Hi, we have an integrator who fits out worktop shops, one customer site at a time, and wants a CNC bridge work centre for stone from us. It has to cut out sinks, drill, and profile and polish edges, all wet. Slabs go up to 2.6 x 1.2 m and 40 mm thick, and every edge must be free for tools up to 100 mm across. The table has to take 600 kg. The shops own ISO 30 tooling, so use that: 5 kW, at least 12,000 rpm, tools up to 5 kg, and reckon on 300 N of side push in a heavy cut. We need 25 m/min when it isn't cutting, in both long directions, and finished edges within 0.2 mm.

The bay is usually 4.6 m wide, 3.0 m deep and 2.2 m high with the machine closed up. The operator's station is extra, and each shop wants to stand it somewhere else. Keep the machine under 2.8 tonnes. Each site gives us 400 V three-phase with 9 kW to spare, clean water at 2 bar and compressed air. Big slabs come in by overhead crane; smaller ones, and tool changes, are done from the front. The front must stay shut until the tool has stopped. If the power goes, the head mustn't drop and the slab mustn't come loose. There will be slurry everywhere, and people should be able to grease it without taking covers off.

We expect about 30 a year. I'd like to build it for around 45,000 euros, bought parts included. How it's made, and by whom, is up to you.

The designer's answer:

I start with reach. A 2.6 x 1.2 m slab and a 100 mm tool running round it need 2700 x 1300 mm of travel. I take 3000 x 1500, which also goes 150 mm past each edge of a 2700 x 1200 table. Vertically I take 280 mm. With a tool 115 mm long, the tip then comes down to 10 mm above the table.

**What moves**

A fixed bridge over a moving table would have to shift the table (467 kg), a 600 kg slab and all their water. A moving bridge with its head is about 465 kg, an estimate until it is weighed, and the basin stays still. So the bridge moves. There is no roof, so the crane can lower slabs in from above.

The girder is a 300 x 150 x 8 hollow section on supports 3710 mm apart. Head and tool, 120 kg, bend it by FL³/48EI = 1180 x 3710³ / (48 x 210,000 x 8.2e7) = 0.07 mm. A 300 N push sideways bends it by about 0.06 mm, and its twist adds to that at the tool.

At 30 machines a year and this price, no pattern or die pays for itself. Frame and girder are sawn S235 sections, welded and straightened. The rail pads are ground and the girder's feet faced after welding, so the tubes needn't be accurate themselves. Saddles, carriage and ram are milled from 6061 plate, and covers are laser-cut and bent sheet.

**Driving 3 metres in slurry**

A turning ball screw loses at this length. A 32 mm screw with a 28 mm root, 3.2 m long, is safe from whipping only up to about 15.1e7 x 28 / 3200² = 410 rpm, while 25 m/min on a 32 mm lead needs 780. A rack would be stiffer, but costs more. I stretch an 08B-1 roller chain between anchors and let a 19-tooth sprocket roll along it. The price aim decides that, and stiffness pays for it.

One motor type serves every axis: 3.2 N m at 3000 rpm. Through 25:1 at 94% on a 38.4 mm radius it gives 3.2 x 25 x 0.94 / 0.0384 = 1950 N. X needs about 420 N: 120 kg at 1 m/s², plus the cut. With the head at one end, that side of Y needs about 550 N: half of the bridge's 345 kg at 1 m/s², and nine tenths of the head and the cut. The chains are drawn to 2500 N, above the rated thrust, so up to that thrust neither side goes slack. Speed is 2 rev/s x 241 mm = 480 mm/s, or 29 m/min.

Y gets a motor on each side. With one motor and a 30 mm cross shaft 3.7 m long, a 300 N cut at the far end would wind the shaft by about 0.23 mm at the chain.

Each Y side has one size 25 rail with two blocks. X has two rails 210 mm apart with four blocks. Pleated covers shut them all in. Three grease distributors feed all twelve blocks, and their nipples stand out through the sheet.

**The head**

The Z rails ride on the ram and their blocks stay on the carriage, so no rail hangs below the carriage's foot when the ram is up. At the lowest tool position, a 300 N push puts 300 x (590 + 200) / 200 = 1.2 kN on the lower two blocks together, which is light work for this size.

A steel-corded AT10 belt, 32 mm wide, lifts the ram. Ram, spindle and tool weigh about 590 N; drawing the tool out with 300 N of drag makes 890 N, against the 2300 N I allow the belt. The 4.5 N m motor brake, through 40:1 on 31.8 mm, could hold 5.7 kN, so the belt is the limit. If the belt breaks, a 450 N gas spring carries most of the weight, and the ram sinks onto its buffer.

The spindle is bought whole: liquid-cooled, ISO 30, 5 kW from 6000 to 13,800 rpm. Two split clamps hold its 125 mm body.

**Holding a slab with every edge free**

Mechanical clamps would sit on the edges I have to profile. Vacuum cups don't, and the site's air can run venturi pumps. Each cup has two rooms, one that fixes it to the table and one that holds the slab. A 100 mm seal at 0.8 bar gives 630 N. At a friction of 0.3, two cups hold 377 N, which covers a heavy cut midway between them, but by only a quarter. That is too little on wet stone, so each piece gets at least four cups, 754 N, or lighter cuts where four don't fit. Cuts further out need more cups.

The table is sealed sandstone, 60 mm thick, on six welded bearers. Cups seal on it, and the machine can true it with a longer tool in its own spindle. The basin below falls 4 degrees to two drains.

**A front that opens wide**

Two plain sliding panels would free only half of the 3.6 m front. Two folding pairs leave 2.5 m between their sliders. They swing out nearly 0.9 m, which the shop has to keep clear. Sprung locks hold them shut. Power can release the locks only when a standstill monitor has seen the spindle stop.

**Wiring, pipes and building order**

Cabinet, valves and pumps sit behind the rear wall, out of the spray. The loom rises in one cable chain along Y and enters the head by another along X. There the 10 mm motor leads take the outer layer, at a bend radius of about 82 mm. Hoses to the cups lie loose, because the cups move with every job. The operator's station stands on castors at the end of a floor cable.

Building goes upward: weld, straighten, grind and paint the frame; then rails, chains, saddles and girder. The girder is squared before its dowel holes are reamed. Carriage and Z drive follow, and the ram is lowered in from above. Table, cabinet, bridge covers, cable chains, hood and doors come last. For service, once its cover (on the right, with the cable chain unscrewed from it), outer skirt and plug are off, each Y motor lifts out with its reducer, sprocket and plate after four screws.

**Check against the brief**

- Slab size and free edges: met, 3000 x 1500 mm of travel against 2700 x 1300. A 115 mm tool lifts 135 mm clear of a 40 mm slab on its cups.
- 600 kg on the table: met for the frame's strength: slab and table put 6.4 kN on the front beam, at worst 6400 x 3640 / 4 / 306,000 = 19 N/mm² against 235. The stone's own bending has yet to be worked out. But the front beam carries about 3.6 kN of the slab and bends by some 0.3 mm at mid-length, counting its ends as hinged. That exceeds the edges' 0.2 mm, so the beam needs a foot at mid-length, or the control a height map of the loaded table. Heights under a full load are to be tested.
- 5 kW, ISO 30, 12,000 rpm: met by the bought spindle, at 13,800 rpm. The 5 kg tool is in the Z sum.
- 300 N of side push: met for thrust on both long axes.
- 25 m/min: met, 29 on X and Y.
- Edges within 0.2 mm: to be tested. I estimate the X chain at 1.2 N/µm at mid-stroke, so a 300 N cut moves the tool 0.25 mm, which misses. A light last pass of 50 N moves it 0.04 mm, so edges have to be finished that way. The motors' encoders don't see the chain's own error: ISO 606 lets it be 0.15% long, 3.9 mm over 2.6 m. Each long axis must be measured and corrected in the control, again as its chain wears, and the reducers' play has to be added to the sum.
- Bay: met without the guards still to be added, about 4.14 m wide over the cable tray, 2.6 m deep over handles and rear cables, and 1.95 m high.
- Mass: met at a calculated 2535 kg without those guards, which leaves 265 kg for them, to be weighed.
- Supply: 400 V is met. Spindle and four motors at full rating make 9 kW at the shafts before losses. They don't all peak together, but the draw is to be tested. At the thrusts above, the axes take about 0.8 kW; with 5 for the spindle and 0.5 for the 24 V supply, 2.7 kW is left for losses. Water at 2 bar through the tool is to be tested too. Whether the air suffices for both venturi pumps isn't shown: each site has to tell us its pressure and flow.
- Front shut until the tool stops: the lock circuit provides for it, to be tested on the first machine. Keeping arms away from the running tool is missed: the guard's top is only 1160 mm high in front, and about 1 m at the rear, so an arm can reach over it. Before release the doors must grow taller, and interlocked guards, which add mass and cost, must close the sides and rear within the bay, to ISO 13857. Still to be worked out are their heights, posts and hinges that carry heavier doors clear of the hood, and how the guards pass the cable tray and leave the cabinet within reach. The model has only the low doors and the rear wall.
- Power loss: met for the head, which the brake holds. The vacuum has non-return valves and a valve that stays open without current; its holding time is to be tested.
- Loading: met. With the bridge at the rear, nearly the whole table is free from above, and the open doors leave 2.5 m in front.
- Slurry: pleated covers and skirts shield the guides, and the rear wall shields the cabinet. How well they seal is to be tested.
- Greasing with covers on: met.
- Movable operator's station: met within its cable's length. With castors inside its own 580 x 545 mm foot, about 115 N at its top would tip it, and someone leaning on it can push that hard. So its base plate measures 760 x 715 mm, which takes floor space, and has the castors at its corners. The station weighs about 137 kg, with its centre of mass some 300 mm behind the front wheels. I estimate that tipping it takes 1350 x 300 / 1563 = 260 N at the top, to be tested.
- 45,000 euros: not costed; all parts, guards included, have to be priced before release. Chain drives, one motor type, welded sections and bent sheet serve it.

Two margins are thin. The pads have about 0.5 mm of grinding stock on beams straightened to 0.3 mm. And the belt clamp stops 16 mm from its pulley, while a buffer may give 15 mm in a runaway. The buffer's force curve has to confirm that, and the first frame the stock, or the pads must start thicker.

design.py (build123d, millimetres) builds the pieces and their assembly, and ends with product, the parts list, where each made piece names the folder of its shop programs. Part 1 of 6:

FILE: design.py
"""Three-axis bridge work centre for stone: chain-driven bridge and carriage, belt-driven ram, 5 kW spindle.

Pieces that repeat are built about their own origin. The others are built about the datum of their group
(side frame, bridge, head, console), with heights counted from the floor.
"""
import cmath
import math
from functools import cache

from build123d import *


UP, DOWN, LEFT, RIGHT, FRONT, REAR = (0, 0, 1), (0, 0, -1), (-1, 0, 0), (1, 0, 0), (0, -1, 0), (0, 1, 0)
BOTH = (-1, 1)
CUT = Mode.SUBTRACT
HANGING = (Align.CENTER, Align.CENTER, Align.MAX)
STANDING = (Align.CENTER, Align.CENTER, Align.MIN)

# ---- Standards ----
G18, G14, G38, G12 = 9.73, 13.16, 16.66, 20.96  # pipe threads, ISO 228
PITCH = {3: 0.5, 4: 0.7, 5: 0.8, 6: 1, 8: 1.25, 10: 1.5, 12: 1.75, 20: 2.5, G18: 0.907, G14: 1.337, G38: 1.337, G12: 1.814}
TAP_DRILL = {3: 2.5, 4: 3.3, 5: 4.2, 6: 5, 8: 6.8, 10: 8.5, 12: 10.2, 20: 17.5, G18: 8.8, G14: 11.8, G38: 15.25}
CLEARANCE = {3: 3.4, 4: 4.5, 5: 5.5, 6: 6.6, 8: 9, 10: 11}
COUNTERBORE = {4: 8, 5: 9.5, 6: 11, 8: 14.5, 10: 18}
CAP_HEAD = {3: (5.5, 2.5), 4: (7, 3), 5: (8.5, 4), 6: (10, 5), 8: (13, 6), 10: (16, 8)}  # ISO 4762: across, key
BUTTON_HEAD = {4: (7.6, 2.2, 2.5), 5: (9.5, 2.75, 3), 6: (10.5, 3.3, 4)}  # ISO 7380: across, high, key
NUT = {4: (7, 3.2), 5: (8, 4.7), 6: (10, 5.2), 8: (13, 6.8), 10: (16, 8.4), 12: (18, 10.8), 20: (30, 18)}  # ISO 4032: across flats, high
LOCK_NUT_H = {4: 5, 5: 6.2, 6: 7, 8: 9.2, 12: 14.4}  # ISO 10511
CLINCH_HOLE, STUD_HOLE = 6.4, 5  # self-clinching nuts and studs, M5
BUTTON_HOLE = 22.3  # IEC 60947-5-1
THIN, SHEET, STOUT, PLATE = 1.5, 2, 3, 6
LEAD_IN, PORT_DEPTH, SEAT_PLAY = 0.5, 10, 0.04
DOWEL_D, DOWEL_L, DOWEL_PROUD = 8, 16, 4.5  # ISO 2338

# ---- Strokes, and where the axes stand ----
X_STROKE, Y_STROKE, Z_STROKE = 3000, 1500, 280  # between the software limits
OVERRUN, Z_OVERRUN = 10, 5  # from each limit to its buffer
X_TRAVEL, Y_TRAVEL, Z_TRAVEL = X_STROKE + 2 * OVERRUN, Y_STROKE + 2 * OVERRUN, Z_STROKE + 2 * Z_OVERRUN
HEAD_X, BRIDGE_Y, Y_MIDDLE, Z_DOWN = -778, 610, 1130, 145
Z_UP = Z_TRAVEL - Z_DOWN

# ---- Frame ----
HALF_WIDTH, SIDE_W, SIDE_LENGTH, SIDE_TOP = 2000, 180, 2220, 1115
SIDE_X, INNER_X = HALF_WIDTH - SIDE_W / 2, HALF_WIDTH - SIDE_W
LEG_D, REAR_LEG_Y, BEAM_H = 140, 1770, 100
LONG_WALL, HEAVY_WALL, LIGHT_WALL = 8, 6, 5
BEAM_UNDER, BAY_Y, BAY = SIDE_TOP - BEAM_H, (LEG_D + REAR_LEG_Y) / 2, REAR_LEG_Y - LEG_D
FOOT_Z, FOOT_T, FOOT_L, LEVELLER_Y = 12, 20, 210, 178
LOW_Z, TIE_W, TIE_H, LONG_W, LONG_H = 200, 80, 200, 100, 250
LONG_TOP = LOW_Z + LONG_H
MID_Z, MID_H, OVERHANG_Z = 550, 120, 400
BEARER_W, BEARER_H, BEARER_Y, BEARER_X = 80, 160, (45, 1825), range(-1250, 1251, 500)
BASIN_LOW, BASIN_FALL, BASIN_RIM, DRAIN_D, DRAIN_AT = 275, 4, 600, 60, (45, 765)
TABLE_SIZE, TABLE_Y, TABLE_Z = (2700, 1200, 60), 735, LONG_TOP + BEARER_H
TABLE_TOP = TABLE_Z + TABLE_SIZE[2]
WALL_Y, WALL_TOP, WALL_D, WALL_POST_W, WALL_POST_TOP, WALL_CAP_T, MULLION = 1830, 985, 32, 60, 1050, 8, 40
WALL_RAIL_D, WALL_RAIL_Y, WALL_RAIL_Z, LUG_PITCH, MULLION_TOP = 16, 1848, 1005, 215, 1027
FLAP_L, FLAP_Z, FLAP_D, FLAP_LIP, FLAP_FIXINGS = 1700, (650, 1022), 12, 30, (-760, 0, 760)
KERB_T, KERB_H, KERB_INSET, DRIP_Z, DRIP_REACH = 5, 20, 14, 721, 47

# ---- Red front ----
FRONT_Y, FRONT_Z, POST_HEEL_Z, POST_FLANGE = -240, (535, 1160), 462, 110
LEAF_PITCH, LEAF_GAP, LEAF_H, LEAF_Z = 900, 3, 520, 900
DOOR_X, DOOR_SWING = 2 * LEAF_PITCH, 70
STILE_W, STILE_D, STILE_L = 30, 20, 504
LEAF_D = THIN + STILE_D
WINDOW, WINDOW_R, PANE, PANE_T = (610, 310), 45, (674, 370), 4
PANE_R, PANE_HOLE, PANE_WASHER = 10, 6.5, (5.3, 15, 1.2)  # ISO 7093
HINGE_W, HINGE_H, HINGE_T, HINGE_HOLE_X, HINGE_HOLE_Z, HINGE_ROWS = 39, 52, 8, 25, 15, (-220, 0, 220)
HANDLE_Z, HANDLE_SPAN = -140, 112
SILL_Y, SILL_TOP, SILL_D, SILL_BAR_T = FRONT_Y + THIN, 620, 54, 6
SILL_X, SILL_SEAM = HALF_WIDTH - THIN - PLATE, 715
DAM_L, DAM_H, DAM_UP, DAM_SLANT = 180, 25, 38, 14
SILL_BRACKET_X, SILL_BRACKET_REACH, SILL_BRACKET_H = (400, 1625), 100, 35
BAFFLE_X, BAFFLE_PITCH, BAFFLE_LAP, BAFFLE_GAP = 45, 104, 10, 7
TRACK_L, TRACK_Z, TRACK_STEM, TRACK_HEAD = 1790, 580, (14, 28), (12, 48)
TRACK_D = TRACK_STEM[0] + TRACK_HEAD[0]
SLIDER_W, SLIDER_H, SLIDER_D, SLIDER_T, SLIDER_X, SLIDER_TOP, SLIDER_OFF = 106, 120, 70, 10, 59, 636, 33
TYRE_D, TYRE_VEE, TYRE_BORE, DOOR_ROLLER_SPAN = 24, 3, 10, 52
PIVOT_X, PIVOT_Y, PIVOT_D, BUSH_D = 30, FRONT_Y + THIN + STILE_D / 2, 10, 14
BUSH_L, BUSH_FLANGE, BUSH_TIGHT, BUSH_PLAY, PIVOT_L = 20, 18, 0.04, 0.2, 30
DOOR_SWITCH_X, DOOR_SWITCH_SIZE, TONGUE_W, TONGUE_L, DOOR_STOP_D = 1500, (90, 32, 56), 14, 24, 16
STATION_X, STOP_Z, STATION_Z, STATION_PLATE = 1935, 1072, (1005, 962, 919), (55, 130, 1)

# ---- Size 25 guides, 08B-1 chain (ISO 606), 80 mm servo flange ----
RAIL_HALF = [(11.5, 0), (11.5, 7), (8.5, 10), (8.5, 13), (11.5, 16), (11.5, 20), (9.5, 22)]
RAIL_PITCH, RAIL_END, RAIL_GRIP, GUIDE_H, BLOCK_W, BLOCK_L, BLOCK_HOLES = 60, 20, 13, 40, 48, 84, 35
X_RAIL_L, Y_RAIL_L, Z_RAIL_L, PAD_T, RAIL_PIN_PITCH = 3340, 1900, 600, 12, 460
RAIL_W, RAIL_H, GREASE_Z, GREASE_FITTING_L = 2 * RAIL_HALF[0][0], RAIL_HALF[-1][1], 31, 12
DISTRIBUTOR_W, DISTRIBUTOR_H, OUTLET_PITCH = 24, 20, 10
CHAIN_PITCH, ROLLER_D, ROLLER_W, LINK_H, LINK_T, CHAIN_Z = 12.7, 8.51, 7.75, 11.8, 1.6, 14
TEETH, ADDENDUM, TOOTH_W, TOOTH_GAP, TOOTH_RELIEF, HUB_D = 19, 4, 7, 8.6, 1.3, 45
SPROCKET_R = TEETH * CHAIN_PITCH / (2 * math.pi)
X_LINKS, Y_LINKS, X_ANCHOR, Y_ANCHOR, CHAIN_GUIDE_L = 260, 142, 1700, 1000, 1620
ANCHOR_L, ANCHOR_W, ANCHOR_H, BUFFER_D, BUFFER_L, CHAIN_PAD_W, CHAIN_PAD_T = 30, 55, 24, 25, 30, 50, 5
STRIKER_L, STRIKER_W, STRIKER_GRIP = 90, 28, 15
# Each axis passes over its home switch, HOME_RUN before it meets the buffer.
SWITCH_L, SWITCH_H, SWITCH_ASIDE, SWITCH_GAP, HOME_RUN = 30, 14, 23, 2, 25
FLAG_ASIDE, FLAG_H = SWITCH_ASIDE - SWITCH_H / 2, SWITCH_H + SWITCH_GAP
SHAFT_D, SHAFT_L, COLLAR_L, KEY_W, KEY_TOP, PILOT_D, FLANGE_WALL = 20, 40, 4, 6, 12.5, 60, 10
SERVO_W, SERVO_PILOT, SERVO_SHAFT, REDUCER_L, MOTOR_L, BRAKE_MOTOR_L, PLUG_Z = 80, 70, 19, 113, 150, 190, 105
DRIVE_H, SET_SCREW_Z, XY_RATIO, Z_RATIO = GUIDE_H + FLANGE_WALL, -23, 25, 40
SOCKET_D, SOCKET_L, PLUG_NUT_D, PLUG_GRIP, PLUG_ELBOW, PLUG_TAIL = 23, 22, 27, 12, 22, 50  # M23
PLUG_MOUTH = SERVO_W / 2 + SOCKET_L
TOOTH_Z, KEYWAY_TOP, POCKET_D = CHAIN_Z - DRIVE_H - TOOTH_W / 2, KEY_TOP + 0.3, SERVO_W + 2

# ---- Y axis: x counts outward from the side frame's middle ----
Y_PAD_X, Y_PAD_L, Y_PAD_TOP, Y_RAIL_X, Y_DRIVE_X, Y_BUFFER_X, Y_BLOCK_Y = (-72, 68), 2070, SIDE_TOP + PAD_T, -55, 35, 38, 115
SADDLE_X, SADDLE_Y, SADDLE_Z, SADDLE_T = (-98, 83), 160, Y_PAD_TOP + GUIDE_H, 35
SADDLE_TOP, APRON_Y, SKIRT_Z = SADDLE_Z + SADDLE_T, SADDLE_Y + PLATE, SIDE_TOP + 5
Y_BELLOWS_W, Y_BELLOWS_TOP, Y_BELLOWS_ENDS, Y_PLEATS, Y_FOLD, CLOTH = 192, 1192, (44, SIDE_LENGTH - STOUT), 62, 18, 0.8
Y_PLUG_Z, MOTOR_LEAD_Y = Y_PAD_TOP + DRIVE_H + REDUCER_L + PLUG_Z, PLUG_MOUTH + PLUG_ELBOW
DRIVE_PLATE_W, DRIVE_PLATE_L, DRIVE_EARS, DRIVE_EAR_T = 88, 100, 148, 12
BELLOWS_FRAME_T = 5

# ---- Bridge: y counts from the saddles' middle ----
GIRDER_X, GIRDER_Y, GIRDER_H, GIRDER_WALL, GIRDER_FOOT_T, SPACER_L = 1895, (-100, 50), 300, 8, 15, 130
GIRDER_Z = SADDLE_TOP + GIRDER_FOOT_T
GIRDER_TOP, GIRDER_MID = GIRDER_Z + GIRDER_H, GIRDER_Z + GIRDER_H / 2
X_RAIL_Y, X_RAIL_Z, X_PAD_W, X_BLOCK_X = GIRDER_Y[0] - PAD_T, (GIRDER_MID - 105, GIRDER_MID + 105), 48, 88
X_DRIVE_X, X_DRIVE_Y = -85, -100
COVER_X, COVER_TOP, COVER_RIDGE_Y, COVER_KNEE_Z, COVER_HEM_Z = HALF_WIDTH - THIN - SPACER_L - PLATE, 1571, 52, 1310, 1168
# A pleat opens to twice its fold, less 8: the X covers to 3312, the Y covers to 1736 and the Z boots to 368.
X_BELLOWS_Y, X_BELLOWS_Z, X_PLEATS, X_FOLD = (-159, -10), (GIRDER_Z + 0.5, 1569), 92, 22
X_HEM_Y, X_HOOK_Z, LEDGE_Y = -130, GIRDER_TOP + 15, (-150, -70)
TRAY_X, TRAY_Y, TRAY_W, TRAY_H, STOOL_H, STOOL_X = 1830, 52, 102, 33, 50, (-1700, -850, 0, 650, 1300)
COVER_W, TRAY_Z, TRAY_SLOT = HALF_WIDTH - THIN - COVER_X, GIRDER_TOP + STOOL_H, (1420, 1680)

# ---- Cable chains ----
CARRIER_W, CARRIER_H, CARRIER_PITCH, CARRIER_SIDE, CARRIER_BAR, CARRIER_PIN, CARRIER_TAIL, CARRIER_HOLES = 93, 35, 46, 8, 4, 10, 32, 42
X_LOOP_R, X_CARRIER_LINKS, X_FIXED_END, X_MOVING_END = 75, 45, -80, 50
X_LOWER_Z = TRAY_Z + SHEET + CARRIER_H / 2
X_UPPER_Z = X_LOWER_Z + 2 * X_LOOP_R
Y_TRAY_Y, Y_TRAY_Z, Y_TRAY_W, Y_TRAY_H, Y_CARRIER_X = (150, 1900), 1058, 112, 48, HALF_WIDTH + 58
Y_LOOP_R, Y_CARRIER_LINKS, Y_RISE, Y_FIXED_END, Y_MOVING_END, Y_UPPER_Z = 205, 40, 20, 1200, BRIDGE_Y + 10, 1574
Y_LOWER_Z = Y_TRAY_Z + SHEET + CARRIER_H / 2

# ---- Head: x counts from its middle ----
SLIDE_T, CARRIAGE_X, CARRIAGE_Z, SHOULDER_Z, NECK_X = 25, 134, (1224, 1860), 1612, 58
CARRIAGE_BACK = X_RAIL_Y - GUIDE_H
CARRIAGE_FACE, WING_X, WING_FRONT = CARRIAGE_BACK - SLIDE_T, CARRIAGE_X + PLATE, -200
CARRIAGE_MID, WING_SCREW_Y = CARRIAGE_BACK - SLIDE_T / 2, CARRIAGE_FACE + 8
RISER_T, RISER_TOP, Z_RAIL_X, Z_BLOCK_Z, Z_RAIL_MID = 63, 1540, 100, (1270, 1470), 1370
RISER_W, RISER_LIP, RAIL_SEAT_D, RAIL_SEAT_PLAY = 54, 3, 2, (SEAT_PLAY, 1)  # the left rail is the datum
BOOT_W, BOOT_D, Z_PLEATS, Z_FOLD = 52, 36, 23, 12
RISER_FACE = CARRIAGE_FACE - RISER_T
Z_RAIL_Y = RISER_FACE - GUIDE_H
RAM_BACK = Z_RAIL_Y + RAIL_SEAT_D
RAM_FACE, RAM_X, RAM_Z = RAM_BACK - SLIDE_T, 130.5, (1000, RISER_TOP + BUFFER_L + Z_DOWN)
RAM_MID, RAM_COVER_Y, RAM_COVER_Z = RAM_BACK - SLIDE_T / 2, -522, (994, 1530)
PULLEY_Z, IDLER_Z, PULLEY_D, PULLEY_TEETH, BELT_PITCH, BELT_W, BELT_T, BELT_Y = 1810, 1290, 61.8, 20, 10, 32, 2, -204  # AT10
PULLEY_W, BEARING_BORE, BEARING_D, BEARING_W, PIN_HEAD_D, PIN_HEAD_L = 40, 15, 32, 9, 20, 16  # 6002
GRIP_Z, GRIP_L, GRIP_X, BRACKET_T = 1570, 100, (PULLEY_D / 2 + BELT_T, PULLEY_D / 2 + 32), 15
GRIP_BACK, GRIP_Y, PULLEY_FRONT = PULLEY_D / 2 - 12, (BELT_Y - 42, BELT_Y + 18), BELT_Y - PULLEY_W / 2
IDLER_REACH, IDLER_SLOT, GRIP_HEEL_Y = CARRIAGE_FACE - PULLEY_FRONT, (12, 12.5), GRIP_Y[0] + 10
PIN_L, GROOVE_W, GROOVE_D, GROOVES = IDLER_REACH + SLIDE_T + 18, 5, 2.6, [GRIP_Z + (k - 4.5) * BELT_PITCH for k in range(10)]
GROOVE_FLANK, IDLER_SEAT_D, MOTOR_SHELF_T = 25, 48, 40
GAS_X, GAS_Y, GAS_STROKE, DOG_Y, Z_SWITCH_X = -56, -245, Z_TRAVEL + BUFFER_L, -246, 48  # each buffer may give half its length
CROWN_X, CROWN_REACH, CROWN_T, GAS_POCKET_D = (-121, -39), 90, 50, 25
GAS_TUBE_L, GAS_SEAT_Z = GAS_STROKE + 35, RAM_Z[1] + CROWN_T - BRACKET_T
RELIEF_X, RELIEF_Y = Z_SWITCH_X - SWITCH_H / 2 - SWITCH_GAP, CARRIAGE_FACE - FLAG_H
SPINDLE_Y, SPINDLE_D, NOSE_Z, HOLDER_L, BIT_L, BIT_D = -395, 125, 935, 50, 65, 22
TAPER_D, TAPER_L = 31.75, 47.8  # ISO 30, 7:24
CLAMP_X, CLAMP_H, CLAMP_Z, CLAMP_SLIT, CAP_EAR = 92, 40, (RAM_Z[0], 1220), 1, 50
NOZZLE_X = 112
HOOD_FRONT, HOOD_CHAMFER, HOOD_HEM, HOOD_BROW, HOOD_SLOPE, HOOD_TOP = -550, 28.5, 1358, 1737, 42, 1950
HOOD_BACK, HOOD_EAVE = 268, 1758
HOOD_ROOF = [(HOOD_BACK, HOOD_EAVE), (HOOD_BACK, 1858), (175, HOOD_TOP - 6), (-150, HOOD_TOP - 6), (-190, HOOD_TOP),
             (HOOD_FRONT + (HOOD_TOP - HOOD_BROW) / math.tan(math.radians(HOOD_SLOPE)), HOOD_TOP), (HOOD_FRONT, HOOD_BROW)]

# ---- Work holding ----
CUP_D, CUP_WAIST, CUP_H, CUP_RIM, CUP_BORE, CUP_PORT_Z = 120, 70, 111, 18, 14, (28, 50)
CUP_BORE_L = CUP_PORT_Z[0] + 5, CUP_H - CUP_PORT_Z[1] + 5  # from below and from above
FOAM_T, SEAL_GAP, SEAL_BORE = 3, 2, 100  # foam seals are drawn free, and squeezed by a third
CUP_X, CUP_Y = (-1250, -880, -250, 50), (300, 830)
SLAB_X, SLAB_Y, SLAB_T, SINK_AT, SINK, SINK_R = (-1345, 135), (227, 900), 30, (-400, 565), (520, 360), 60
SLAB_Z = TABLE_TOP + CUP_H + 2 * SEAL_GAP
STOP_PIN_D, STOP_PISTON, STOP_PISTON_Z, STOP_LIFT, STOP_H, STOP_X = 25, (32, 10), 42, 32, 93, (-1010, -130)
MANIFOLD_SIZE, MANIFOLD_X, MANIFOLD_Y, PORT_PITCH, PORTS, GALLERY_Y = (300, 50, 30), (-250, -750), 70, 22, 12, 21  # table circuit, slab circuit

# ---- Cabinet and service panel behind the rear wall ----
CABINET_X, CABINET_Y, CABINET_Z, CABINET_LIP, GEAR_Y = (-500, 700), (1900, 2160), (400, 930), 25, 1928
SERVICE_X, SERVICE_TOP, ARM_W, ARM_L, ARM_X, ARM_HOLES_Y = (950, 1650), 730, 60, 270, (-350, 550, 1050, 1550), (2040, 2100)
ENTRY_AT, ENTRY, FAN_HOLE, FAN_Y, FAN_Z, ISOLATOR_AT, GROMMET_HOLE = (2095, 735), (70, 240), 116, 2040, (820, 500), (2080, 670), 24
BOARD_SIZE, BOARD_HOLES, BOARD_HOLE_D, STANDOFF_D, STANDOFF_L = (160, 100, 1.6), (75, 45), 3.2, 4.2, 12
BOARD_ROW, BOARD_INPUTS, BOARD_OUTPUTS = 34, (-60, 0, 58), (56, 28, 0, -28, -56)  # plugs: supply, control, safety loop; brake and four valves
BOARD_STILL_X = -14  # plug of the standstill loop, among the outputs

# ---- Console ----
CONSOLE_AT, CONSOLE_TURN, CONSOLE_X, CONSOLE_FLOOR, CONSOLE_TOP = (2071, -1274, 0), -43, 290, 75, 1563
KNEE_Z, LEAN, COLUMN_D, CROWN_D, PLINTH_D, PLINTH_TOP, FLOOR_T = 570, 17.6, 108, 76, 545, 148, 20
SHELF_Z, SHELF_Y, SHELF_NOSE, SHELF_ROOT_Z = 1040, -172, 18, 932
SCREEN, SCREEN_CUTOUT, SCREEN_UP, BUTTONS_UP = (530, 325), (496, 296), 852, 597
DISPLAY, SCREEN_STUDS = (476, 268), [(i * 257, k * 120) for i in BOTH for k in BOTH]  # 21.5 inch
TWIN_X, SELECTOR_X, CONSOLE_STOP_X = (-197, -149, -101, -8, 40), 120, 194
CASTOR_X, CASTOR_Y, CASTOR_D, CASTOR_TRAIL, CASTOR_EDGE = 350, (-140, 515), 50, 16, 30


# ======== Features that many pieces share ========
def at_x(x):
    """Sketch plane (y, z); extrudes to the right."""
    return Plane.YZ.offset(x)


def at_y(y):
    """Sketch plane (x, z); extrudes to the front."""
    return Plane.XZ.offset(-y)


def at_z(z):
    """Sketch plane (x, y); extrudes upward."""
    return Plane.XY.offset(z)


def span(size, middle=0):
    return middle - size / 2, middle + size / 2


def polar(radius, degrees):
    return radius * math.cos(math.radians(degrees)), radius * math.sin(math.radians(degrees))


def tan(degrees):
    return math.tan(math.radians(degrees))


def symmetric(half):
    """A closed outline from its right half."""
    return [*half, *[(-p[0], *p[1:]) for p in reversed(half)]]


def outline(plane, corners):
    """A sketch through corners (u, v) or (u, v, radius)."""
    with BuildSketch(plane) as sketch:
        Polygon(*[c[:2] for c in corners], align=None)
        for corner in corners:
            if len(corner) == 3:
                fillet(sketch.vertices().sort_by_distance(corner[:2])[0], corner[2])
    return sketch.sketch


def folded(plane, line, t):
    """The section of a bent sheet that lies to the left of line; inside radii are one thickness."""
    points = [Vector(p) for p in line]
    ways = [(b - a).normalized() for a, b in zip(points, points[1:])]
    near, far = [], []
    for point, a, b in zip(points, [ways[0], *ways], [*ways, ways[-1]]):
        other = point + Vector(-a.Y - b.Y, a.X + b.X) * (t / (1 + a.dot(b)))
        radii = ((), ()) if a is b else ((2 * t,), (t,)) if a.cross(b).Z > 0 else ((t,), (2 * t,))
        near.append((point.X, point.Y, *radii[0]))
        far.append((other.X, other.Y, *radii[1]))
    return outline(plane, near + far[::-1])


def rounded(plane, width, height, radius, middle=(0, 0)):
    with BuildSketch(plane) as sketch:
        with Locations(middle):
            RectangleRounded(width, height, radius)
    return sketch.sketch


def hollow(plane, width, height, wall, middle=(0, 0)):
    """Cold-formed hollow section, EN 10219."""
    with BuildSketch(plane) as sketch:
        with Locations(middle):
            RectangleRounded(width, height, 2 * wall)
            RectangleRounded(width - 2 * wall, height - 2 * wall, wall, mode=CUT)
    return sketch.sketch


def hexagon(plane, across_flats):
    with BuildSketch(plane) as sketch:
        RegularPolygon(across_flats / 2, 6, major_radius=False)
    return sketch.sketch


def box(x, y, z, mode=Mode.ADD):
    with Locations((sum(x) / 2, sum(y) / 2, sum(z) / 2)):
        Box(abs(x[1] - x[0]), abs(y[1] - y[0]), abs(z[1] - z[0]), mode=mode)


def rod(d, start, way, length, mode=Mode.ADD):
    with Locations(Plane(start, z_dir=way)):
        Cylinder(d / 2, length, align=STANDING, mode=mode)


def stepped(z, steps, mode=Mode.ADD):
    """A round body about z, from z upward through steps of (diameter, length)."""
    corners = [(0, z)]
    for d, length in steps:
        corners += [(d / 2, z), (d / 2, z + length)]
        z += length
    revolve(outline(Plane.XZ, [*corners, (0, z)]), Axis.Z, mode=mode)


def pan(width, height, depth, t, lip=0):
    """A panel on y = 0 with four flanges to the rear, relieved at the corners; a flap has a lip on its top flange, and none at its foot."""
    x, z, corner = width / 2, height / 2, 2.5 * t
    top, foot = ([(depth - t, z + lip), (depth - t, z)], []) if lip else ([(depth, z)], [(depth, -z)])
    extrude(folded(at_z(corner - z), [(-x, depth), (-x, 0), (x, 0), (x, depth)], t), height - 2 * corner)
    extrude(folded(at_x(corner - x), [*top, (0, z), (0, -z), *foot], t), width - 2 * corner)


def seats(way, points):
    """Where screw heads bear; way points out of the work."""
    return [Location(Plane(p, z_dir=way)) for p in points]


def on(frames, places):
    return [frame * place for frame in frames for place in places]


def frame_at(origin, x, z):
    return Location(Plane(origin, x_dir=x, z_dir=z))


def drill(places, d, depth, start=0):
    with Locations(*on(places, [Pos(0, 0, -start)])):
        Cylinder(d / 2, depth, align=HANGING, mode=CUT)


def clear(places, m, grip, sunk=0):
    """Clearance holes, counterbored by sunk."""
    drill(places, CLEARANCE[m], grip)
    if sunk:
        drill(places, COUNTERBORE[m], sunk, -sunk)


def tap(places, m, start, depth):
    """Blind tapped holes, drilled three pitches deeper; they begin start under the seats."""
    core, extra = TAP_DRILL[m], 3 * PITCH[m]
    drill(places, m, depth, start)
    drill(places, core, extra, start + depth)
    with Locations(*on(places, [Pos(0, 0, -start - depth - extra)])):
        Cone(0, core / 2, core / 2 / tan(59), align=HANGING, mode=CUT)


def blind(places, d, depth):
    """Holes that end in the drill's point."""
    drill(places, d, depth)
    with Locations(*on(places, [Pos(0, 0, -depth)])):
        Cone(0, d / 2, d / 2 / tan(59), align=HANGING, mode=CUT)


def dowel_holes(places):
    """Reamed, each for one half of a dowel."""
    blind(places, DOWEL_D, DOWEL_L / 2 + 2)


def behind(places, grip=0):
    """The far side of what the screws at these seats pass through."""
    return on(places, [Pos(0, 0, -grip) * Rot(180, 0, 0)])


# ======== Datums and screw patterns ========
HERE = [Location()]
SIDES = [Pos(s * SIDE_X, 0, 0) for s in BOTH]
BRIDGE, HEAD = Pos(0, BRIDGE_Y, 0), Pos(HEAD_X, BRIDGE_Y, 0)
CONSOLE = Pos(CONSOLE_AT) * Rot(0, 0, CONSOLE_TURN)
HALF_TURN = [Rot(0, 0, 180), Location()]


def outward(y):
    """The left and the right side frame at y, x pointing outward."""
    return [Pos(s * SIDE_X, y, 0) * turn for s, turn in zip(BOTH, HALF_TURN)]


def spread(length, pitch):
    """As many places as a rail has room for, evenly about its middle."""
    gaps = (length - 2 * RAIL_END) // pitch
    return [(k - gaps / 2) * pitch for k in range(gaps + 1)]


def rail_screws(length):
    return seats(UP, [(x, 0, RAIL_GRIP) for x in spread(length, RAIL_PITCH)])


def rail_pins(length):
    """The reference edge that a rail is pushed against while it is screwed down."""
    return seats(UP, [(x, -(RAIL_W + DOWEL_D) / 2, 0) for x in spread(length, RAIL_PIN_PITCH)])


def block_pair(x):
    """Two guide blocks, with their grease fittings toward each other."""
    return on(HALF_TURN[::-1], [Pos(-x, 0, 0)])


def distributor_screws(outlets):
    return seats(DOWN, [(x, 0, -SHEET) for x in span(outlets * OUTLET_PITCH + 12)])


def block_screws(grip):
    return seats(UP, [(x, y, GUIDE_H + grip) for x in span(BLOCK_HOLES) for y in span(BLOCK_HOLES)])


TRACKS, SADDLES = outward(Y_MIDDLE), outward(BRIDGE_Y)
FEET = on(SIDES, [Pos(0, 0, FOOT_Z), Pos(0, REAR_LEG_Y + LEG_D, FOOT_Z) * Rot(0, 0, 180)])
BASINS = on([Pos(0, (LONG_W + REAR_LEG_Y) / 2, BASIN_LOW)], HALF_TURN)
DRAIN = Rot(0, -BASIN_FALL, 0) * Pos(*DRAIN_AT, STOUT)
WALL_POSTS = [Pos(s * (INNER_X - WALL_POST_W / 2), REAR_LEG_Y + LONG_W / 2, 0) for s in BOTH]
RAIL_IN_POST = WALL_RAIL_Y - REAR_LEG_Y - LONG_W / 2
WALL_RAIL_SCREWS = seats(UP, [(x, RAIL_IN_POST, WALL_RAIL_Z + WALL_RAIL_D / 2 + 50) for x in span(26)])
FLAP_H, FLAP_MID = FLAP_Z[1] - FLAP_Z[0], sum(FLAP_Z) / 2
FLAPS = on(outward(BAY_Y), [Pos(SIDE_W / 2 + FLAP_D, 0, FLAP_MID) * Rot(0, 0, 90)])
FLAP_SCREWS = seats(FRONT, [(x, FLAP_D - THIN, FLAP_H / 2 + FLAP_LIP / 2) for x in FLAP_FIXINGS])
FLAP_HINGES = [Pos(x, 0, -(FLAP_H + LEAF_GAP) / 2) * Rot(0, -90, 0) for x in FLAP_FIXINGS]
FIXED_LEAF_SCREWS, MOVING_LEAF_SCREWS = [seats(FRONT, [(s * HINGE_HOLE_X, -4, z * HINGE_HOLE_Z) for z in BOTH]) for s in BOTH]

DOORS = [Pos(-DOOR_X, FRONT_Y, LEAF_Z), Pos(DOOR_X, FRONT_Y, LEAF_Z) * Rot(0, 180, 0)]  # x runs from the post to the middle
POST_HINGES = [Pos(0, 0, z) for z in HINGE_ROWS]
FOLD_HINGES = [Pos(LEAF_PITCH, LEAF_D, z) * Rot(180, 0, 0) for z in HINGE_ROWS]
OUTER_LEAVES = on(DOORS, [Pos(LEAF_PITCH / 2, 0, 0)])
INNER_LEAVES = [Pos(s * LEAF_PITCH / 2, FRONT_Y, LEAF_Z) for s in BOTH]
HANDLE_STILES = [Pos(s * (LEAF_PITCH - HINGE_HOLE_X), PIVOT_Y, LEAF_Z) for s in BOTH]
HANDLE = Pos(0, -STILE_D / 2 - THIN, HANDLE_Z)
HANDLE_SCREWS = seats(FRONT, [(0, -6, z) for z in span(HANDLE_SPAN)])
WINDOW_SCREWS = seats(FRONT, [(i * (PANE[0] / 2 - 15), 0, k * (PANE[1] / 2 - 15)) for i in (-1, 0, 1) for k in (-1, 0, 1) if i or k])
LEAF_FOOT = LEAF_Z - LEAF_H / 2
PIVOTS = [Pos(s * PIVOT_X, PIVOT_Y, LEAF_FOOT) for s in BOTH]
SLIDERS = [Pos(s * SLIDER_X, SILL_Y, TRACK_Z) for s in BOTH]
DOOR_ROLLERS = seats(FRONT, [(x, -SLIDER_OFF, z) for z in span(TRACK_HEAD[1] + TYRE_D - 2 * TYRE_VEE) for x in span(DOOR_ROLLER_SPAN)])
DOOR_ROLLER_SCREWS, TYRE = on(DOOR_ROLLERS, [Pos(0, 0, SLIDER_T)]), Pos(0, 0, TRACK_D - TRACK_HEAD[0] / 2 - SLIDER_OFF)
DOOR_TRACKS = [Pos(x, SILL_Y, TRACK_Z) for x in span(TRACK_L + 1)]
TRACK_HOLES = seats(FRONT, [(x, 6 - TRACK_D, 0) for x in range(-840, 841, 120)])
TRACK_SCREWS = on(DOOR_TRACKS, TRACK_HOLES)
BAFFLE_SCREWS = seats(FRONT, [(BAFFLE_X, FRONT_Y, LEAF_Z + k * BAFFLE_PITCH) for k in range(-2, 3)])
STATION = seats(FRONT, [(STATION_X, FRONT_Y, z) for z in (STOP_Z, *STATION_Z)])
PUSH_BUTTONS = on(STATION[1:], [Pos(0, 0, STATION_PLATE[2])])
SILL_SCREWS = seats(UP, [(x, 24, LONG_TOP + SHEET) for x in range(-1625, 1626, 650)])
POST_SCREWS = seats(FRONT, [(0, -THIN, z) for z in (680, 830, 980)])
POST_FACE_SCREWS = seats(FRONT, [(s * (DOOR_X + 28), FRONT_Y, TRACK_Z - 8) for s in BOTH])
GUTTER_HOLES = [(-213, 581), (-111, 541), (-31, 490)]
GUTTER_SCREWS = [seat for s in BOTH for seat in seats((s, 0, 0), [(s * HALF_WIDTH, y, z) for y, z in GUTTER_HOLES])]
GUTTER_FALL = math.degrees(math.atan2(FRONT_Z[0] - LONG_TOP, -SILL_Y))
DAMS = [Pos(s * (SILL_X - 0.5 - polar(DAM_L / 2, DAM_SLANT)[0]), 0, LONG_TOP) * Rot(-GUTTER_FALL, 0, 0) * Pos(0, -DAM_UP, SHEET) * Rot(0, 0, -s * DAM_SLANT) for s in BOTH]
DOOR_SWITCHES = [Pos(s * DOOR_SWITCH_X, FRONT_Y + LEAF_D, SILL_TOP) for s in BOTH]
KEEPERS = [Pos(s * DOOR_SWITCH_X, PIVOT_Y, LEAF_FOOT) for s in BOTH]
DOOR_SWITCH_SCREWS = seats(UP, [(x, y, 6) for x in span(DOOR_SWITCH_SIZE[0] + 14) for y in span(20, DOOR_SWITCH_SIZE[1] / 2)])
TONGUE_Z = THIN + BUSH_L
TONGUE_SCREWS = seats(UP, [(x, 0, TONGUE_Z + STOUT) for x in span(26)])


def slider_travel(swing):
    """How far the slider runs when the outer leaf swings open by so many degrees."""
    crank = Vector(LEAF_PITCH, LEAF_D + 2 * HINGE_T)
    pivot = Vector(DOOR_X - PIVOT_X, PIVOT_Y - FRONT_Y + HINGE_T)
    knee = crank.rotate(Axis.Z, -swing)
    return pivot.X - knee.X - math.sqrt((pivot - crank).length ** 2 - (pivot.Y - knee.Y) ** 2)


DOOR_TRAVEL = slider_travel(DOOR_SWING)
DOOR_STOPS = seats(UP, [(s * (SLIDER_X + SLIDER_W / 2 + DOOR_TRAVEL + DOOR_STOP_D / 2), SILL_Y + 18, SILL_TOP) for s in BOTH])

Y_RAIL = Pos(Y_RAIL_X, 0, Y_PAD_TOP) * Rot(0, 0, 90)
Y_BLOCKS = on([Y_RAIL], block_pair(Y_BLOCK_Y))
Y_CHAIN = Pos(Y_DRIVE_X - SPROCKET_R, 0, Y_PAD_TOP) * Rot(0, 0, 90)
Y_ANCHORS = on(on([Y_CHAIN], HALF_TURN), [Pos(Y_ANCHOR, 0, 0)])
Y_STOPS = [Pos(Y_BUFFER_X, s * (Y_TRAVEL / 2 + SADDLE_Y + BUFFER_L), Y_PAD_TOP) * Rot(0, 0, s * 90) for s in BOTH]
Y_SWITCHES = [stop * Pos(-BUFFER_L - HOME_RUN, -s * SWITCH_ASIDE, 0) for stop, s in zip(Y_STOPS, BOTH)]
X_RAILS = [Pos(0, X_RAIL_Y, z) * Rot(90, 0, 0) for z in X_RAIL_Z]
X_BLOCKS = on(X_RAILS, block_pair(X_BLOCK_X))
X_CHAIN = Pos(0, X_DRIVE_Y + SPROCKET_R, GIRDER_TOP + CHAIN_PAD_T)
X_ANCHORS = on(on([X_CHAIN], HALF_TURN), [Pos(X_ANCHOR, 0, 0)])
X_STOPS = [frame_at((s * (X_TRAVEL / 2 + CARRIAGE_X + BUFFER_L), GIRDER_Y[0], GIRDER_MID), (s, 0, 0), FRONT) for s in BOTH]
X_SWITCH = X_STOPS[1] * Pos(-BUFFER_L - HOME_RUN, SWITCH_ASIDE, 0)
Z_RAILS = [frame_at((s * Z_RAIL_X, Z_RAIL_Y, Z_RAIL_MID), UP, REAR) for s in BOTH]
Z_RAIL_THREADS = seats(DOWN, [(x, 0, 0) for x in spread(Z_RAIL_L, RAIL_PITCH)])
Z_RAIL_SCREWS = on(on(Z_RAILS, Z_RAIL_THREADS), [Pos(0, 0, 16)])
RISERS = [Pos(s * Z_RAIL_X, 0, 0) for s in BOTH]
Z_BLOCKS = [frame_at((0, Z_RAIL_Y, z), way, REAR) for z, way in zip(Z_BLOCK_Z, (UP, DOWN))]
Z_SWITCH = frame_at((Z_SWITCH_X, CARRIAGE_FACE, GRIP_Z + GRIP_L / 2 + Z_UP - HOME_RUN), UP, FRONT)
X_CHAIN_GUIDES = [X_CHAIN * Pos(x, 0, 0) for x in span(CHAIN_GUIDE_L + 2)]
GUIDE_SCREWS = seats(UP, [(x, 14.5, 18) for x in range(-790, 791, 316)])
SWITCH_SCREWS, SWITCH_TAIL = seats(UP, [(x, 0, 10) for x in (15, 24)]), Pos(SWITCH_L, 0, SWITCH_H / 2)
ANCHOR_SCREWS = seats(UP, [(ANCHOR_L / 2, y, 16) for y in span(32)])
BUFFER_SEAT = seats(LEFT, [(0, 0, CHAIN_Z)])
# Pins take the chain's pull from each anchor, and the blow from each buffer block.
ANCHOR_PINS, STOP_PINS = [seats(UP, [(x, y, 0) for y in span(32)]) for x in (-DOWEL_D / 2, ANCHOR_L + DOWEL_D / 2)]
Y_PAD_PINS = on([Y_RAIL], rail_pins(Y_RAIL_L)) + on(Y_ANCHORS, ANCHOR_PINS) + on(Y_STOPS, STOP_PINS)
X_ANCHOR_PINS, X_STOP_PINS = on(X_ANCHORS, ANCHOR_PINS), on(X_STOPS, STOP_PINS)
Y_STRIKERS = [frame_at((Y_BUFFER_X, s * SADDLE_Y, SADDLE_Z), (0, s, 0), DOWN) for s in BOTH]
X_STRIKERS = [frame_at((s * CARRIAGE_X, CARRIAGE_BACK, GIRDER_MID), (s, 0, 0), REAR) for s in BOTH]
STRIKER_SCREWS, STRIKER_DOWEL = seats(DOWN, [(x, 0, -STRIKER_GRIP) for x in span(66, -STRIKER_L / 2)]), seats(UP, [(-STRIKER_L / 2, 0, 0)])
Y_BLOCK_SCREWS, X_BLOCK_SCREWS, Z_BLOCK_SCREWS = on(Y_BLOCKS, block_screws(27)), on(X_BLOCKS, block_screws(17)), on(Z_BLOCKS, block_screws(52))

# Left Y, right Y and X: each chain, and how far along it the sprocket has rolled.
ROLLED = [(TRACKS[0] * Y_CHAIN, Y_MIDDLE - BRIDGE_Y), (TRACKS[1] * Y_CHAIN, BRIDGE_Y - Y_MIDDLE), (BRIDGE * X_CHAIN, HEAD_X + X_DRIVE_X)]
SPROCKETS = [chain * Pos(run, -SPROCKET_R, DRIVE_H) * Rot(0, 0, math.degrees(run / SPROCKET_R)) for chain, run in ROLLED]
DRIVES = [Pos(sprocket.position) for sprocket in SPROCKETS]
Y_DRIVE, X_DRIVE = Pos(Y_DRIVE_X, 0, Y_PAD_TOP + DRIVE_H), Pos(X_DRIVE_X, X_DRIVE_Y, GIRDER_TOP + CHAIN_PAD_T + DRIVE_H)
Z_DRIVE = frame_at((0, CARRIAGE_FACE + FLANGE_WALL, PULLEY_Z), LEFT, REAR)
MOTOR = Pos(0, 0, REDUCER_L)
REDUCER_SCREWS = seats(DOWN, [(*polar(35, a), -FLANGE_WALL) for a in range(45, 360, 90)])
MOTOR_SCREWS = seats(UP, [(*polar(45, a), 10) for a in range(45, 360, 90)])
SOCKET = frame_at((0, PLUG_MOUTH, PLUG_Z), RIGHT, REAR)
PLUG_TURNS = (0, 180, -90, 180)  # the Y leads leave toward the middle, the X lead upward, the Z lead to the right
DRIVE_PLATE_SCREWS = seats(UP, [(x, y, SADDLE_TOP + DRIVE_EAR_T) for x in span(46, Y_DRIVE_X) for y in span(DRIVE_PLATE_L + 24)])
HUB_SCREW, SHAFT_END = seats(REAR, [(13, 4, 96)]), seats(DOWN, [(0, 0, -SHAFT_L)])

GIRDER_BOLTS = seats(UP, [(x, s * Y_BLOCK_Y, GIRDER_Z) for x in (-86, -60) for s in BOTH])
GIRDER_DOWELS = seats(UP, [(-86, s * 148, GIRDER_Z) for s in BOTH])
APRON_SCREWS = [seat for s in BOTH for seat in seats((0, s, 0), [(x, s * APRON_Y, SADDLE_TOP - 5) for x in (-30, 60)])]
SKIRT_SCREWS = [seat for s, x in zip(BOTH, SADDLE_X) for seat in seats((s, 0, 0), [(x + s * SHEET, y, SADDLE_Z + 15) for y in span(140)])]
Y_DISTRIBUTOR = frame_at((SADDLE_X[0], 0, SADDLE_Z - 17), REAR, RIGHT)
SWITCH_LEAD = seats(REAR, [(0, 0, 38)])
BELLOWS_ENDS = [Pos(0, Y_BELLOWS_ENDS[0], SIDE_TOP), Pos(0, SIDE_LENGTH, SIDE_TOP)]
BELLOWS_FRAMES = on(SIDES, [Pos(0, y, 0) * turn for y, turn in zip(Y_BELLOWS_ENDS, HALF_TURN[::-1])])
BELLOWS_SCREWS = seats(FRONT, [(x, -STOUT, Y_BELLOWS_TOP - Y_FOLD / 2) for x in span(150)])
COVER_HOLES = [(-145, 1245), (-145, 1500), (140, 1245)]  # the rear one's spacer unscrews, so that the saddle can roll out from under the girder
COVER_SCREWS = [seats((s, 0, 0), [(s * HALF_WIDTH, y, z)])[0] for y, z in COVER_HOLES for s in BOTH]
COVER_LINE = [(APRON_Y, SADDLE_TOP + 1), (APRON_Y, COVER_KNEE_Z), (COVER_RIDGE_Y, COVER_TOP), (-APRON_Y, COVER_TOP), (-APRON_Y, SADDLE_TOP + 1)]
Y_TRAY_SCREWS = seats(RIGHT, [(HALF_WIDTH + SHEET, y, Y_TRAY_Z + 36) for y in range(225, 1900, 400)])
Y_FIXED_SCREWS = seats(UP, [(x, Y_FIXED_END, Y_LOWER_Z - CARRIER_H / 2 + 2) for x in span(CARRIER_HOLES, Y_CARRIER_X)])
Y_MOVING_SCREWS = seats(UP, [(x, Y_MOVING_END - BRIDGE_Y, Y_UPPER_Z - CARRIER_H / 2 + 2) for x in span(CARRIER_HOLES, Y_CARRIER_X)])
X_FIXED_SCREWS = seats(UP, [(X_FIXED_END, y, X_LOWER_Z - CARRIER_H / 2 + 2) for y in span(CARRIER_HOLES, TRAY_Y)])
X_MOVING_SCREWS = seats(UP, [(X_MOVING_END, y, X_UPPER_Z - CARRIER_H / 2 + 2) for y in span(CARRIER_HOLES, TRAY_Y)])
Y_SAG = (Y_UPPER_Z - Y_LOWER_Z - 2 * Y_LOOP_R) / polar(1, Y_RISE)[1]
# Frame at the fixed pin with x toward the loop; links; the loop's runs as (length, radius); the moving pin as x + iz.
CABLE_CHAINS = {"Y": (frame_at((Y_CARRIER_X, Y_FIXED_END - CARRIER_TAIL, Y_LOWER_Z), FRONT, UP), Y_CARRIER_LINKS,
                      [(math.radians(180 - Y_RISE) * Y_LOOP_R, Y_LOOP_R), (Y_SAG, 0), (math.radians(Y_RISE) * Y_LOOP_R, Y_LOOP_R)],
                      complex(Y_FIXED_END - Y_MOVING_END, Y_UPPER_Z - Y_LOWER_Z)),
                "X": (BRIDGE * frame_at((X_FIXED_END - CARRIER_TAIL, TRAY_Y, X_LOWER_Z), LEFT, UP), X_CARRIER_LINKS,
                      [(math.pi * X_LOOP_R, X_LOOP_R)], complex(X_FIXED_END - HEAD_X - X_MOVING_END, X_UPPER_Z - X_LOWER_Z))}

X_ARM_SCREWS = seats(REAR, [(42, CARRIAGE_BACK + PLATE, z) for z in (1662, 1690)])
GUARD_SPACERS = seats(REAR, [(x, CARRIAGE_BACK, z) for x, z in ((-28, SHOULDER_Z), (46, SHOULDER_Z), (-10, 1690))])
GUARD_SCREWS = on(GUARD_SPACERS, [Pos(0, 0, SPACER_L + SHEET)])
SHELF_UNDER = GIRDER_TOP + CHAIN_PAD_T + GUIDE_H
SHELF_MID = SHELF_UNDER + MOTOR_SHELF_T / 2
MOTOR_SHELF_SCREWS = seats(FRONT, [(x, CARRIAGE_FACE + 10, z) for x in span(76, X_DRIVE_X) for z in span(22, SHELF_MID)])
MOTOR_SHELF_DOWELS = seats(REAR, [(x, CARRIAGE_BACK, SHELF_MID) for x in span(52, X_DRIVE_X)])
HEAD_DISTRIBUTOR = frame_at((60, CARRIAGE_BACK + SPACER_L, 1650), RIGHT, FRONT)
RISER_SCREWS = seats(FRONT, [(0, RISER_FACE + 9, z) for z in (1334, 1351, 1389, 1406)])
RISER_DOWELS = seats(FRONT, [(0, CARRIAGE_FACE, z) for z in span(130, sum(Z_BLOCK_Z) / 2)])
CARRIAGE_DOWELS = MOTOR_SHELF_DOWELS + on(X_STRIKERS, STRIKER_DOWEL) + on(RISERS, RISER_DOWELS)
WING_SCREWS = [seat for s in BOTH for seat in seats((s, 0, 0), [(s * WING_X, WING_SCREW_Y, z) for z in (1262, 1340)])]
HOOD_HOLES = [(WING_SCREW_Y, z) for z in (1394, 1535)]
HOOD_SCREWS = [seat for s in BOTH for seat in seats((s, 0, 0), [(s * (WING_X + THIN), y, z) for y, z in HOOD_HOLES])]
FOOT_UNDER = CARRIAGE_Z[0] - BRACKET_T
CARRIAGE_FOOT_SCREWS = seats(DOWN, [(x, CARRIAGE_MID, FOOT_UNDER) for x in (-45, 0, 45)])
IDLER = frame_at((0, PULLEY_FRONT, IDLER_Z), LEFT, REAR)
TENSION_SCREW = seats(DOWN, [(0, PULLEY_FRONT - PIN_HEAD_L / 2, FOOT_UNDER)])
LOWER_BUFFER, UPPER_BUFFER = seats(DOWN, [(28, DOG_Y, FOOT_UNDER)]), seats(UP, [(0, RISER_FACE + 13, RISER_TOP)])
DOG_TOP = FOOT_UNDER - BUFFER_L - Z_UP
DOG_SCREWS = seats(REAR, [(x, RAM_BACK + 40, DOG_TOP - 8) for x in (2, 38)])
CROWN_SCREWS = seats(UP, [(x, RAM_BACK - 10, RAM_Z[1] + CROWN_T) for x in (-112, -84, GAS_X)])
GRIP_BLOCK_SCREWS = seats(FRONT, [(48, RAM_FACE, z) for z in span(60, GRIP_Z)])
GRIP_SCREWS = seats(RIGHT, [(GRIP_X[1], BELT_Y - 24, GRIP_Z + z) for z in (-20, 0, 20)])
SPINDLE = Pos(0, SPINDLE_Y, NOSE_Z)
CLAMPS = [Pos(0, SPINDLE_Y, z) for z in CLAMP_Z]
CLAMP_SCREWS = seats(REAR, [(x, RAM_BACK - SPINDLE_Y - 11, CLAMP_H / 2) for x in span(120)])
CLAMP_DOWELS = seats(FRONT, [(x, RAM_FACE - SPINDLE_Y, CLAMP_H / 2) for x in span(156)])
CAP_SCREWS = seats(FRONT, [(x, -CAP_EAR, CLAMP_H / 2) for x in span(160)])
RAM_FLOOR_SCREWS = seats(DOWN, [(x, 74, -PLATE) for x in span(80)])
NOZZLES = [turn * Pos(NOZZLE_X, 0, -PLATE) for turn in HALF_TURN]
RAM_COVER_SCREWS = [seat for s in BOTH for seat in seats((s, 0, 0), [(s * (RAM_X + THIN), RAM_MID, z) for z in (1020, 1080, 1500)])]
RELEASE_BUTTON = seats(RIGHT, [(RAM_X + THIN, RAM_COVER_Y + 42, RAM_COVER_Z[0] + 100)])
LASERS = [frame_at((s * (Z_RAIL_X + RISER_W / 2), RISER_FACE + 20, 1310), (0, s, 0), (s, 0, 0)) for s in BOTH]
LASER_SCREW = seats(UP, [(0, 0, 3)])
JUNCTION, JUNCTION_SIZE = frame_at((100, CARRIAGE_BACK, 1555), LEFT, REAR), (44, 50, 20)
TEE = frame_at((NOZZLE_X, RAM_FACE, 1440), RIGHT, FRONT)
TEE_SCREW = seats(UP, [(0, 0, 24)])

CUPS = [Pos(x, y, TABLE_TOP + SEAL_GAP) for y in CUP_Y for x in CUP_X]
SLAB_STOPS = [Pos(x, y, TABLE_TOP + SEAL_GAP) * Rot(0, 0, -90) for x, y in [*[(x, SLAB_Y[1] + STOP_PIN_D / 2) for x in STOP_X], (SLAB_X[1] + STOP_PIN_D / 2, SINK_AT[1])]]
CUP_FACES = [Rot(180, 0, 0), Pos(0, 0, CUP_H)]
CUP_PORTS = seats(RIGHT, [(CUP_WAIST / 2, 0, z) for z in CUP_PORT_Z])
MANIFOLDS = [Pos(x, MANIFOLD_Y, TABLE_Z) for x in MANIFOLD_X]
MANIFOLD_PORTS = [frame_at(((k - (PORTS - 1) / 2) * PORT_PITCH, 0, MANIFOLD_SIZE[2] / 2), RIGHT, FRONT) for k in range(PORTS)]
MANIFOLD_ENDS = [seats((s, 0, 0), [(s * MANIFOLD_SIZE[0] / 2, GALLERY_Y, MANIFOLD_SIZE[2] / 2)])[0] for s in BOTH]
MANIFOLD_SCREWS = seats(UP, [(x, 40, MANIFOLD_SIZE[2]) for x in span(44)])

# Bought gear that is screwed to a plate: width, height, depth, and (x, z) of each copy
CABINET_GEAR = {"Servo drive": (60, 170, 150, [(x, 780) for x in (230, 310, 390, 470)]), "Inverter": (140, 200, 160, [(80, 770)]),
                "Mains filter": (60, 190, 90, [(-80, 775)]), "Controller": (200, 150, 60, [(-280, 780)]), "Braking resistor": (50, 200, 60, [(560, 775)])}
SERVICE_GEAR = {"Air unit": (90, 190, 70, [(1000, 590)]), "Release valve": (44, 90, 50, [(1095, 640)]), "Vacuum valve": (44, 90, 50, [(1475, 640)]),
                "Venturi pump": (34, 150, 40, [(1145, 610), (1190, 610)]), "Separator": (100, 220, 100, [(1270, 585), (1380, 585)]),
                "Water valve": (50, 90, 70, [(1530, 560), (1590, 560)])}
FLUID_PORTS = {"Air unit": 5, "Release valve": 2, "Vacuum valve": 2, "Venturi pump": 2, "Separator": 2, "Water valve": 2}
# Bought gear that clips to the rail (EN 60715, 35 x 7.5): width, height, depth, x of each copy
RAIL_GEAR = {"Main breaker": (54, 85, 70, [-350]), "Control breaker": (54, 85, 70, [-292]), "Contactor": (45, 80, 90, [-235, -183]), "Drive breaker": (54, 85, 70, [-128]),
             "Safety relay": (23, 100, 115, [-84]), "Power supply": (60, 125, 120, [-36]), "Terminal row": (200, 50, 45, [100]), "Standstill monitor": (45, 100, 115, [228])}
DIN_X, DIN_Z, BOARD_X = (-400, 280), 530, 400


def gear_at(x, z):
    return frame_at((x, GEAR_Y, z), LEFT, REAR)


def tab_screws(height):
    return seats(UP, [(0, y, 3) for y in span(height + 18)])


def gear_screws(gear):
    return [gear_at(*spot) * seat for _, height, _, spots in gear.values() for spot in spots for seat in tab_screws(height)]


DIN_SCREWS = seats(REAR, [(x, GEAR_Y + 1, DIN_Z) for x in (DIN_X[0] + 15, -40, DIN_X[1] - 15)])
BOARD = gear_at(BOARD_X, DIN_Z) * Pos(0, 0, STANDOFF_L - STOUT)
BOARD_SCREWS = seats(UP, [(i * BOARD_HOLES[0], k * BOARD_HOLES[1], BOARD_SIZE[2]) for i in (-1, 0, 1) for k in BOTH])
ARM_HOLES = seats(UP, [(0, y, CABINET_Z[0] + STOUT) for y in ARM_HOLES_Y])
CABINET_BOLTS, SERVICE_BOLTS = [on([Pos(x, 0, 0) for x in arms], ARM_HOLES) for arms in (ARM_X[:2], ARM_X[2:])]
LID_Y = CABINET_Y[1] + SEAL_GAP + THIN
LID_SCREWS = seats(REAR, [(x, LID_Y, z) for x in range(CABINET_X[0] + 60, CABINET_X[1], 360) for z in (CABINET_Z[0] + 16, CABINET_Z[1] - 16)])
CABINET_ENDS = [frame_at((x + s * STOUT, 0, 0), (0, s, 0), (s, 0, 0)) for s, x in zip(BOTH, CABINET_X)]
FANS = [end * Pos(s * FAN_Y, z) for s, end, z in zip(BOTH, CABINET_ENDS, FAN_Z)]  # air goes out high on the left, and in low on the right
ISOLATOR, ENTRY_PLATE = CABINET_ENDS[0] * Pos(-ISOLATOR_AT[0], ISOLATOR_AT[1]), CABINET_ENDS[1] * Pos(*ENTRY_AT)
FAN_SCREWS = seats(UP, [(x, y, 4) for x in span(120) for y in span(120)])
ENTRY_SCREWS = seats(UP, [(x, y, 10) for x in span(ENTRY[0]) for y in span(ENTRY[1] + 22)])
ENTRIES = [(x, y) for x in span(36) for y in range(-96, 97, 32)]
# Earth points, one for each end of a wire; x runs along the lug.
PLATE_EARTH, LID_EARTH = [frame_at((270, GEAR_Y, 470), LEFT, REAR)], [frame_at((480, LID_Y - THIN, 460), LEFT, FRONT)]
FRAME_EARTH = [frame_at((x, REAR_LEG_Y + LONG_W, 330), UP, REAR) for x in (800, 1720)]
GIRDER_EARTH = [frame_at((x, GIRDER_Y[1], 1430), UP, REAR) for x in (1760, 1730)]
CARRIAGE_EARTH, RAM_EARTH = [frame_at((x, CARRIAGE_BACK, 1560), UP, REAR) for x in (0, 22)], [frame_at((75, RAM_FACE, 1480), UP, FRONT)]
WALL_W, WALL_H = INNER_X - WALL_POST_W - MULLION / 2, WALL_TOP - LONG_TOP
WALLS = [Pos(s * (WALL_W + MULLION) / 2, WALL_Y, LONG_TOP + WALL_H / 2) for s in BOTH]
WALL_GROMMETS = seats(FRONT, [(810, 0, z) for z in (-120, -70)])

DESK = Pos(0, 0, KNEE_Z) * Rot(90 - LEAN, 0, 0)  # the leaning face: y runs up it, z points at the operator
DESK_TOP_Y = (CONSOLE_TOP - KNEE_Z) * tan(LEAN)
BACK_LINE = [(COLUMN_D, PLINTH_TOP), (COLUMN_D, KNEE_Z), (DESK_TOP_Y + CROWN_D, CONSOLE_TOP - 2 * SHEET)]
BACK_LEAN = math.degrees(math.atan2(BACK_LINE[2][0] - COLUMN_D, BACK_LINE[2][1] - KNEE_Z))
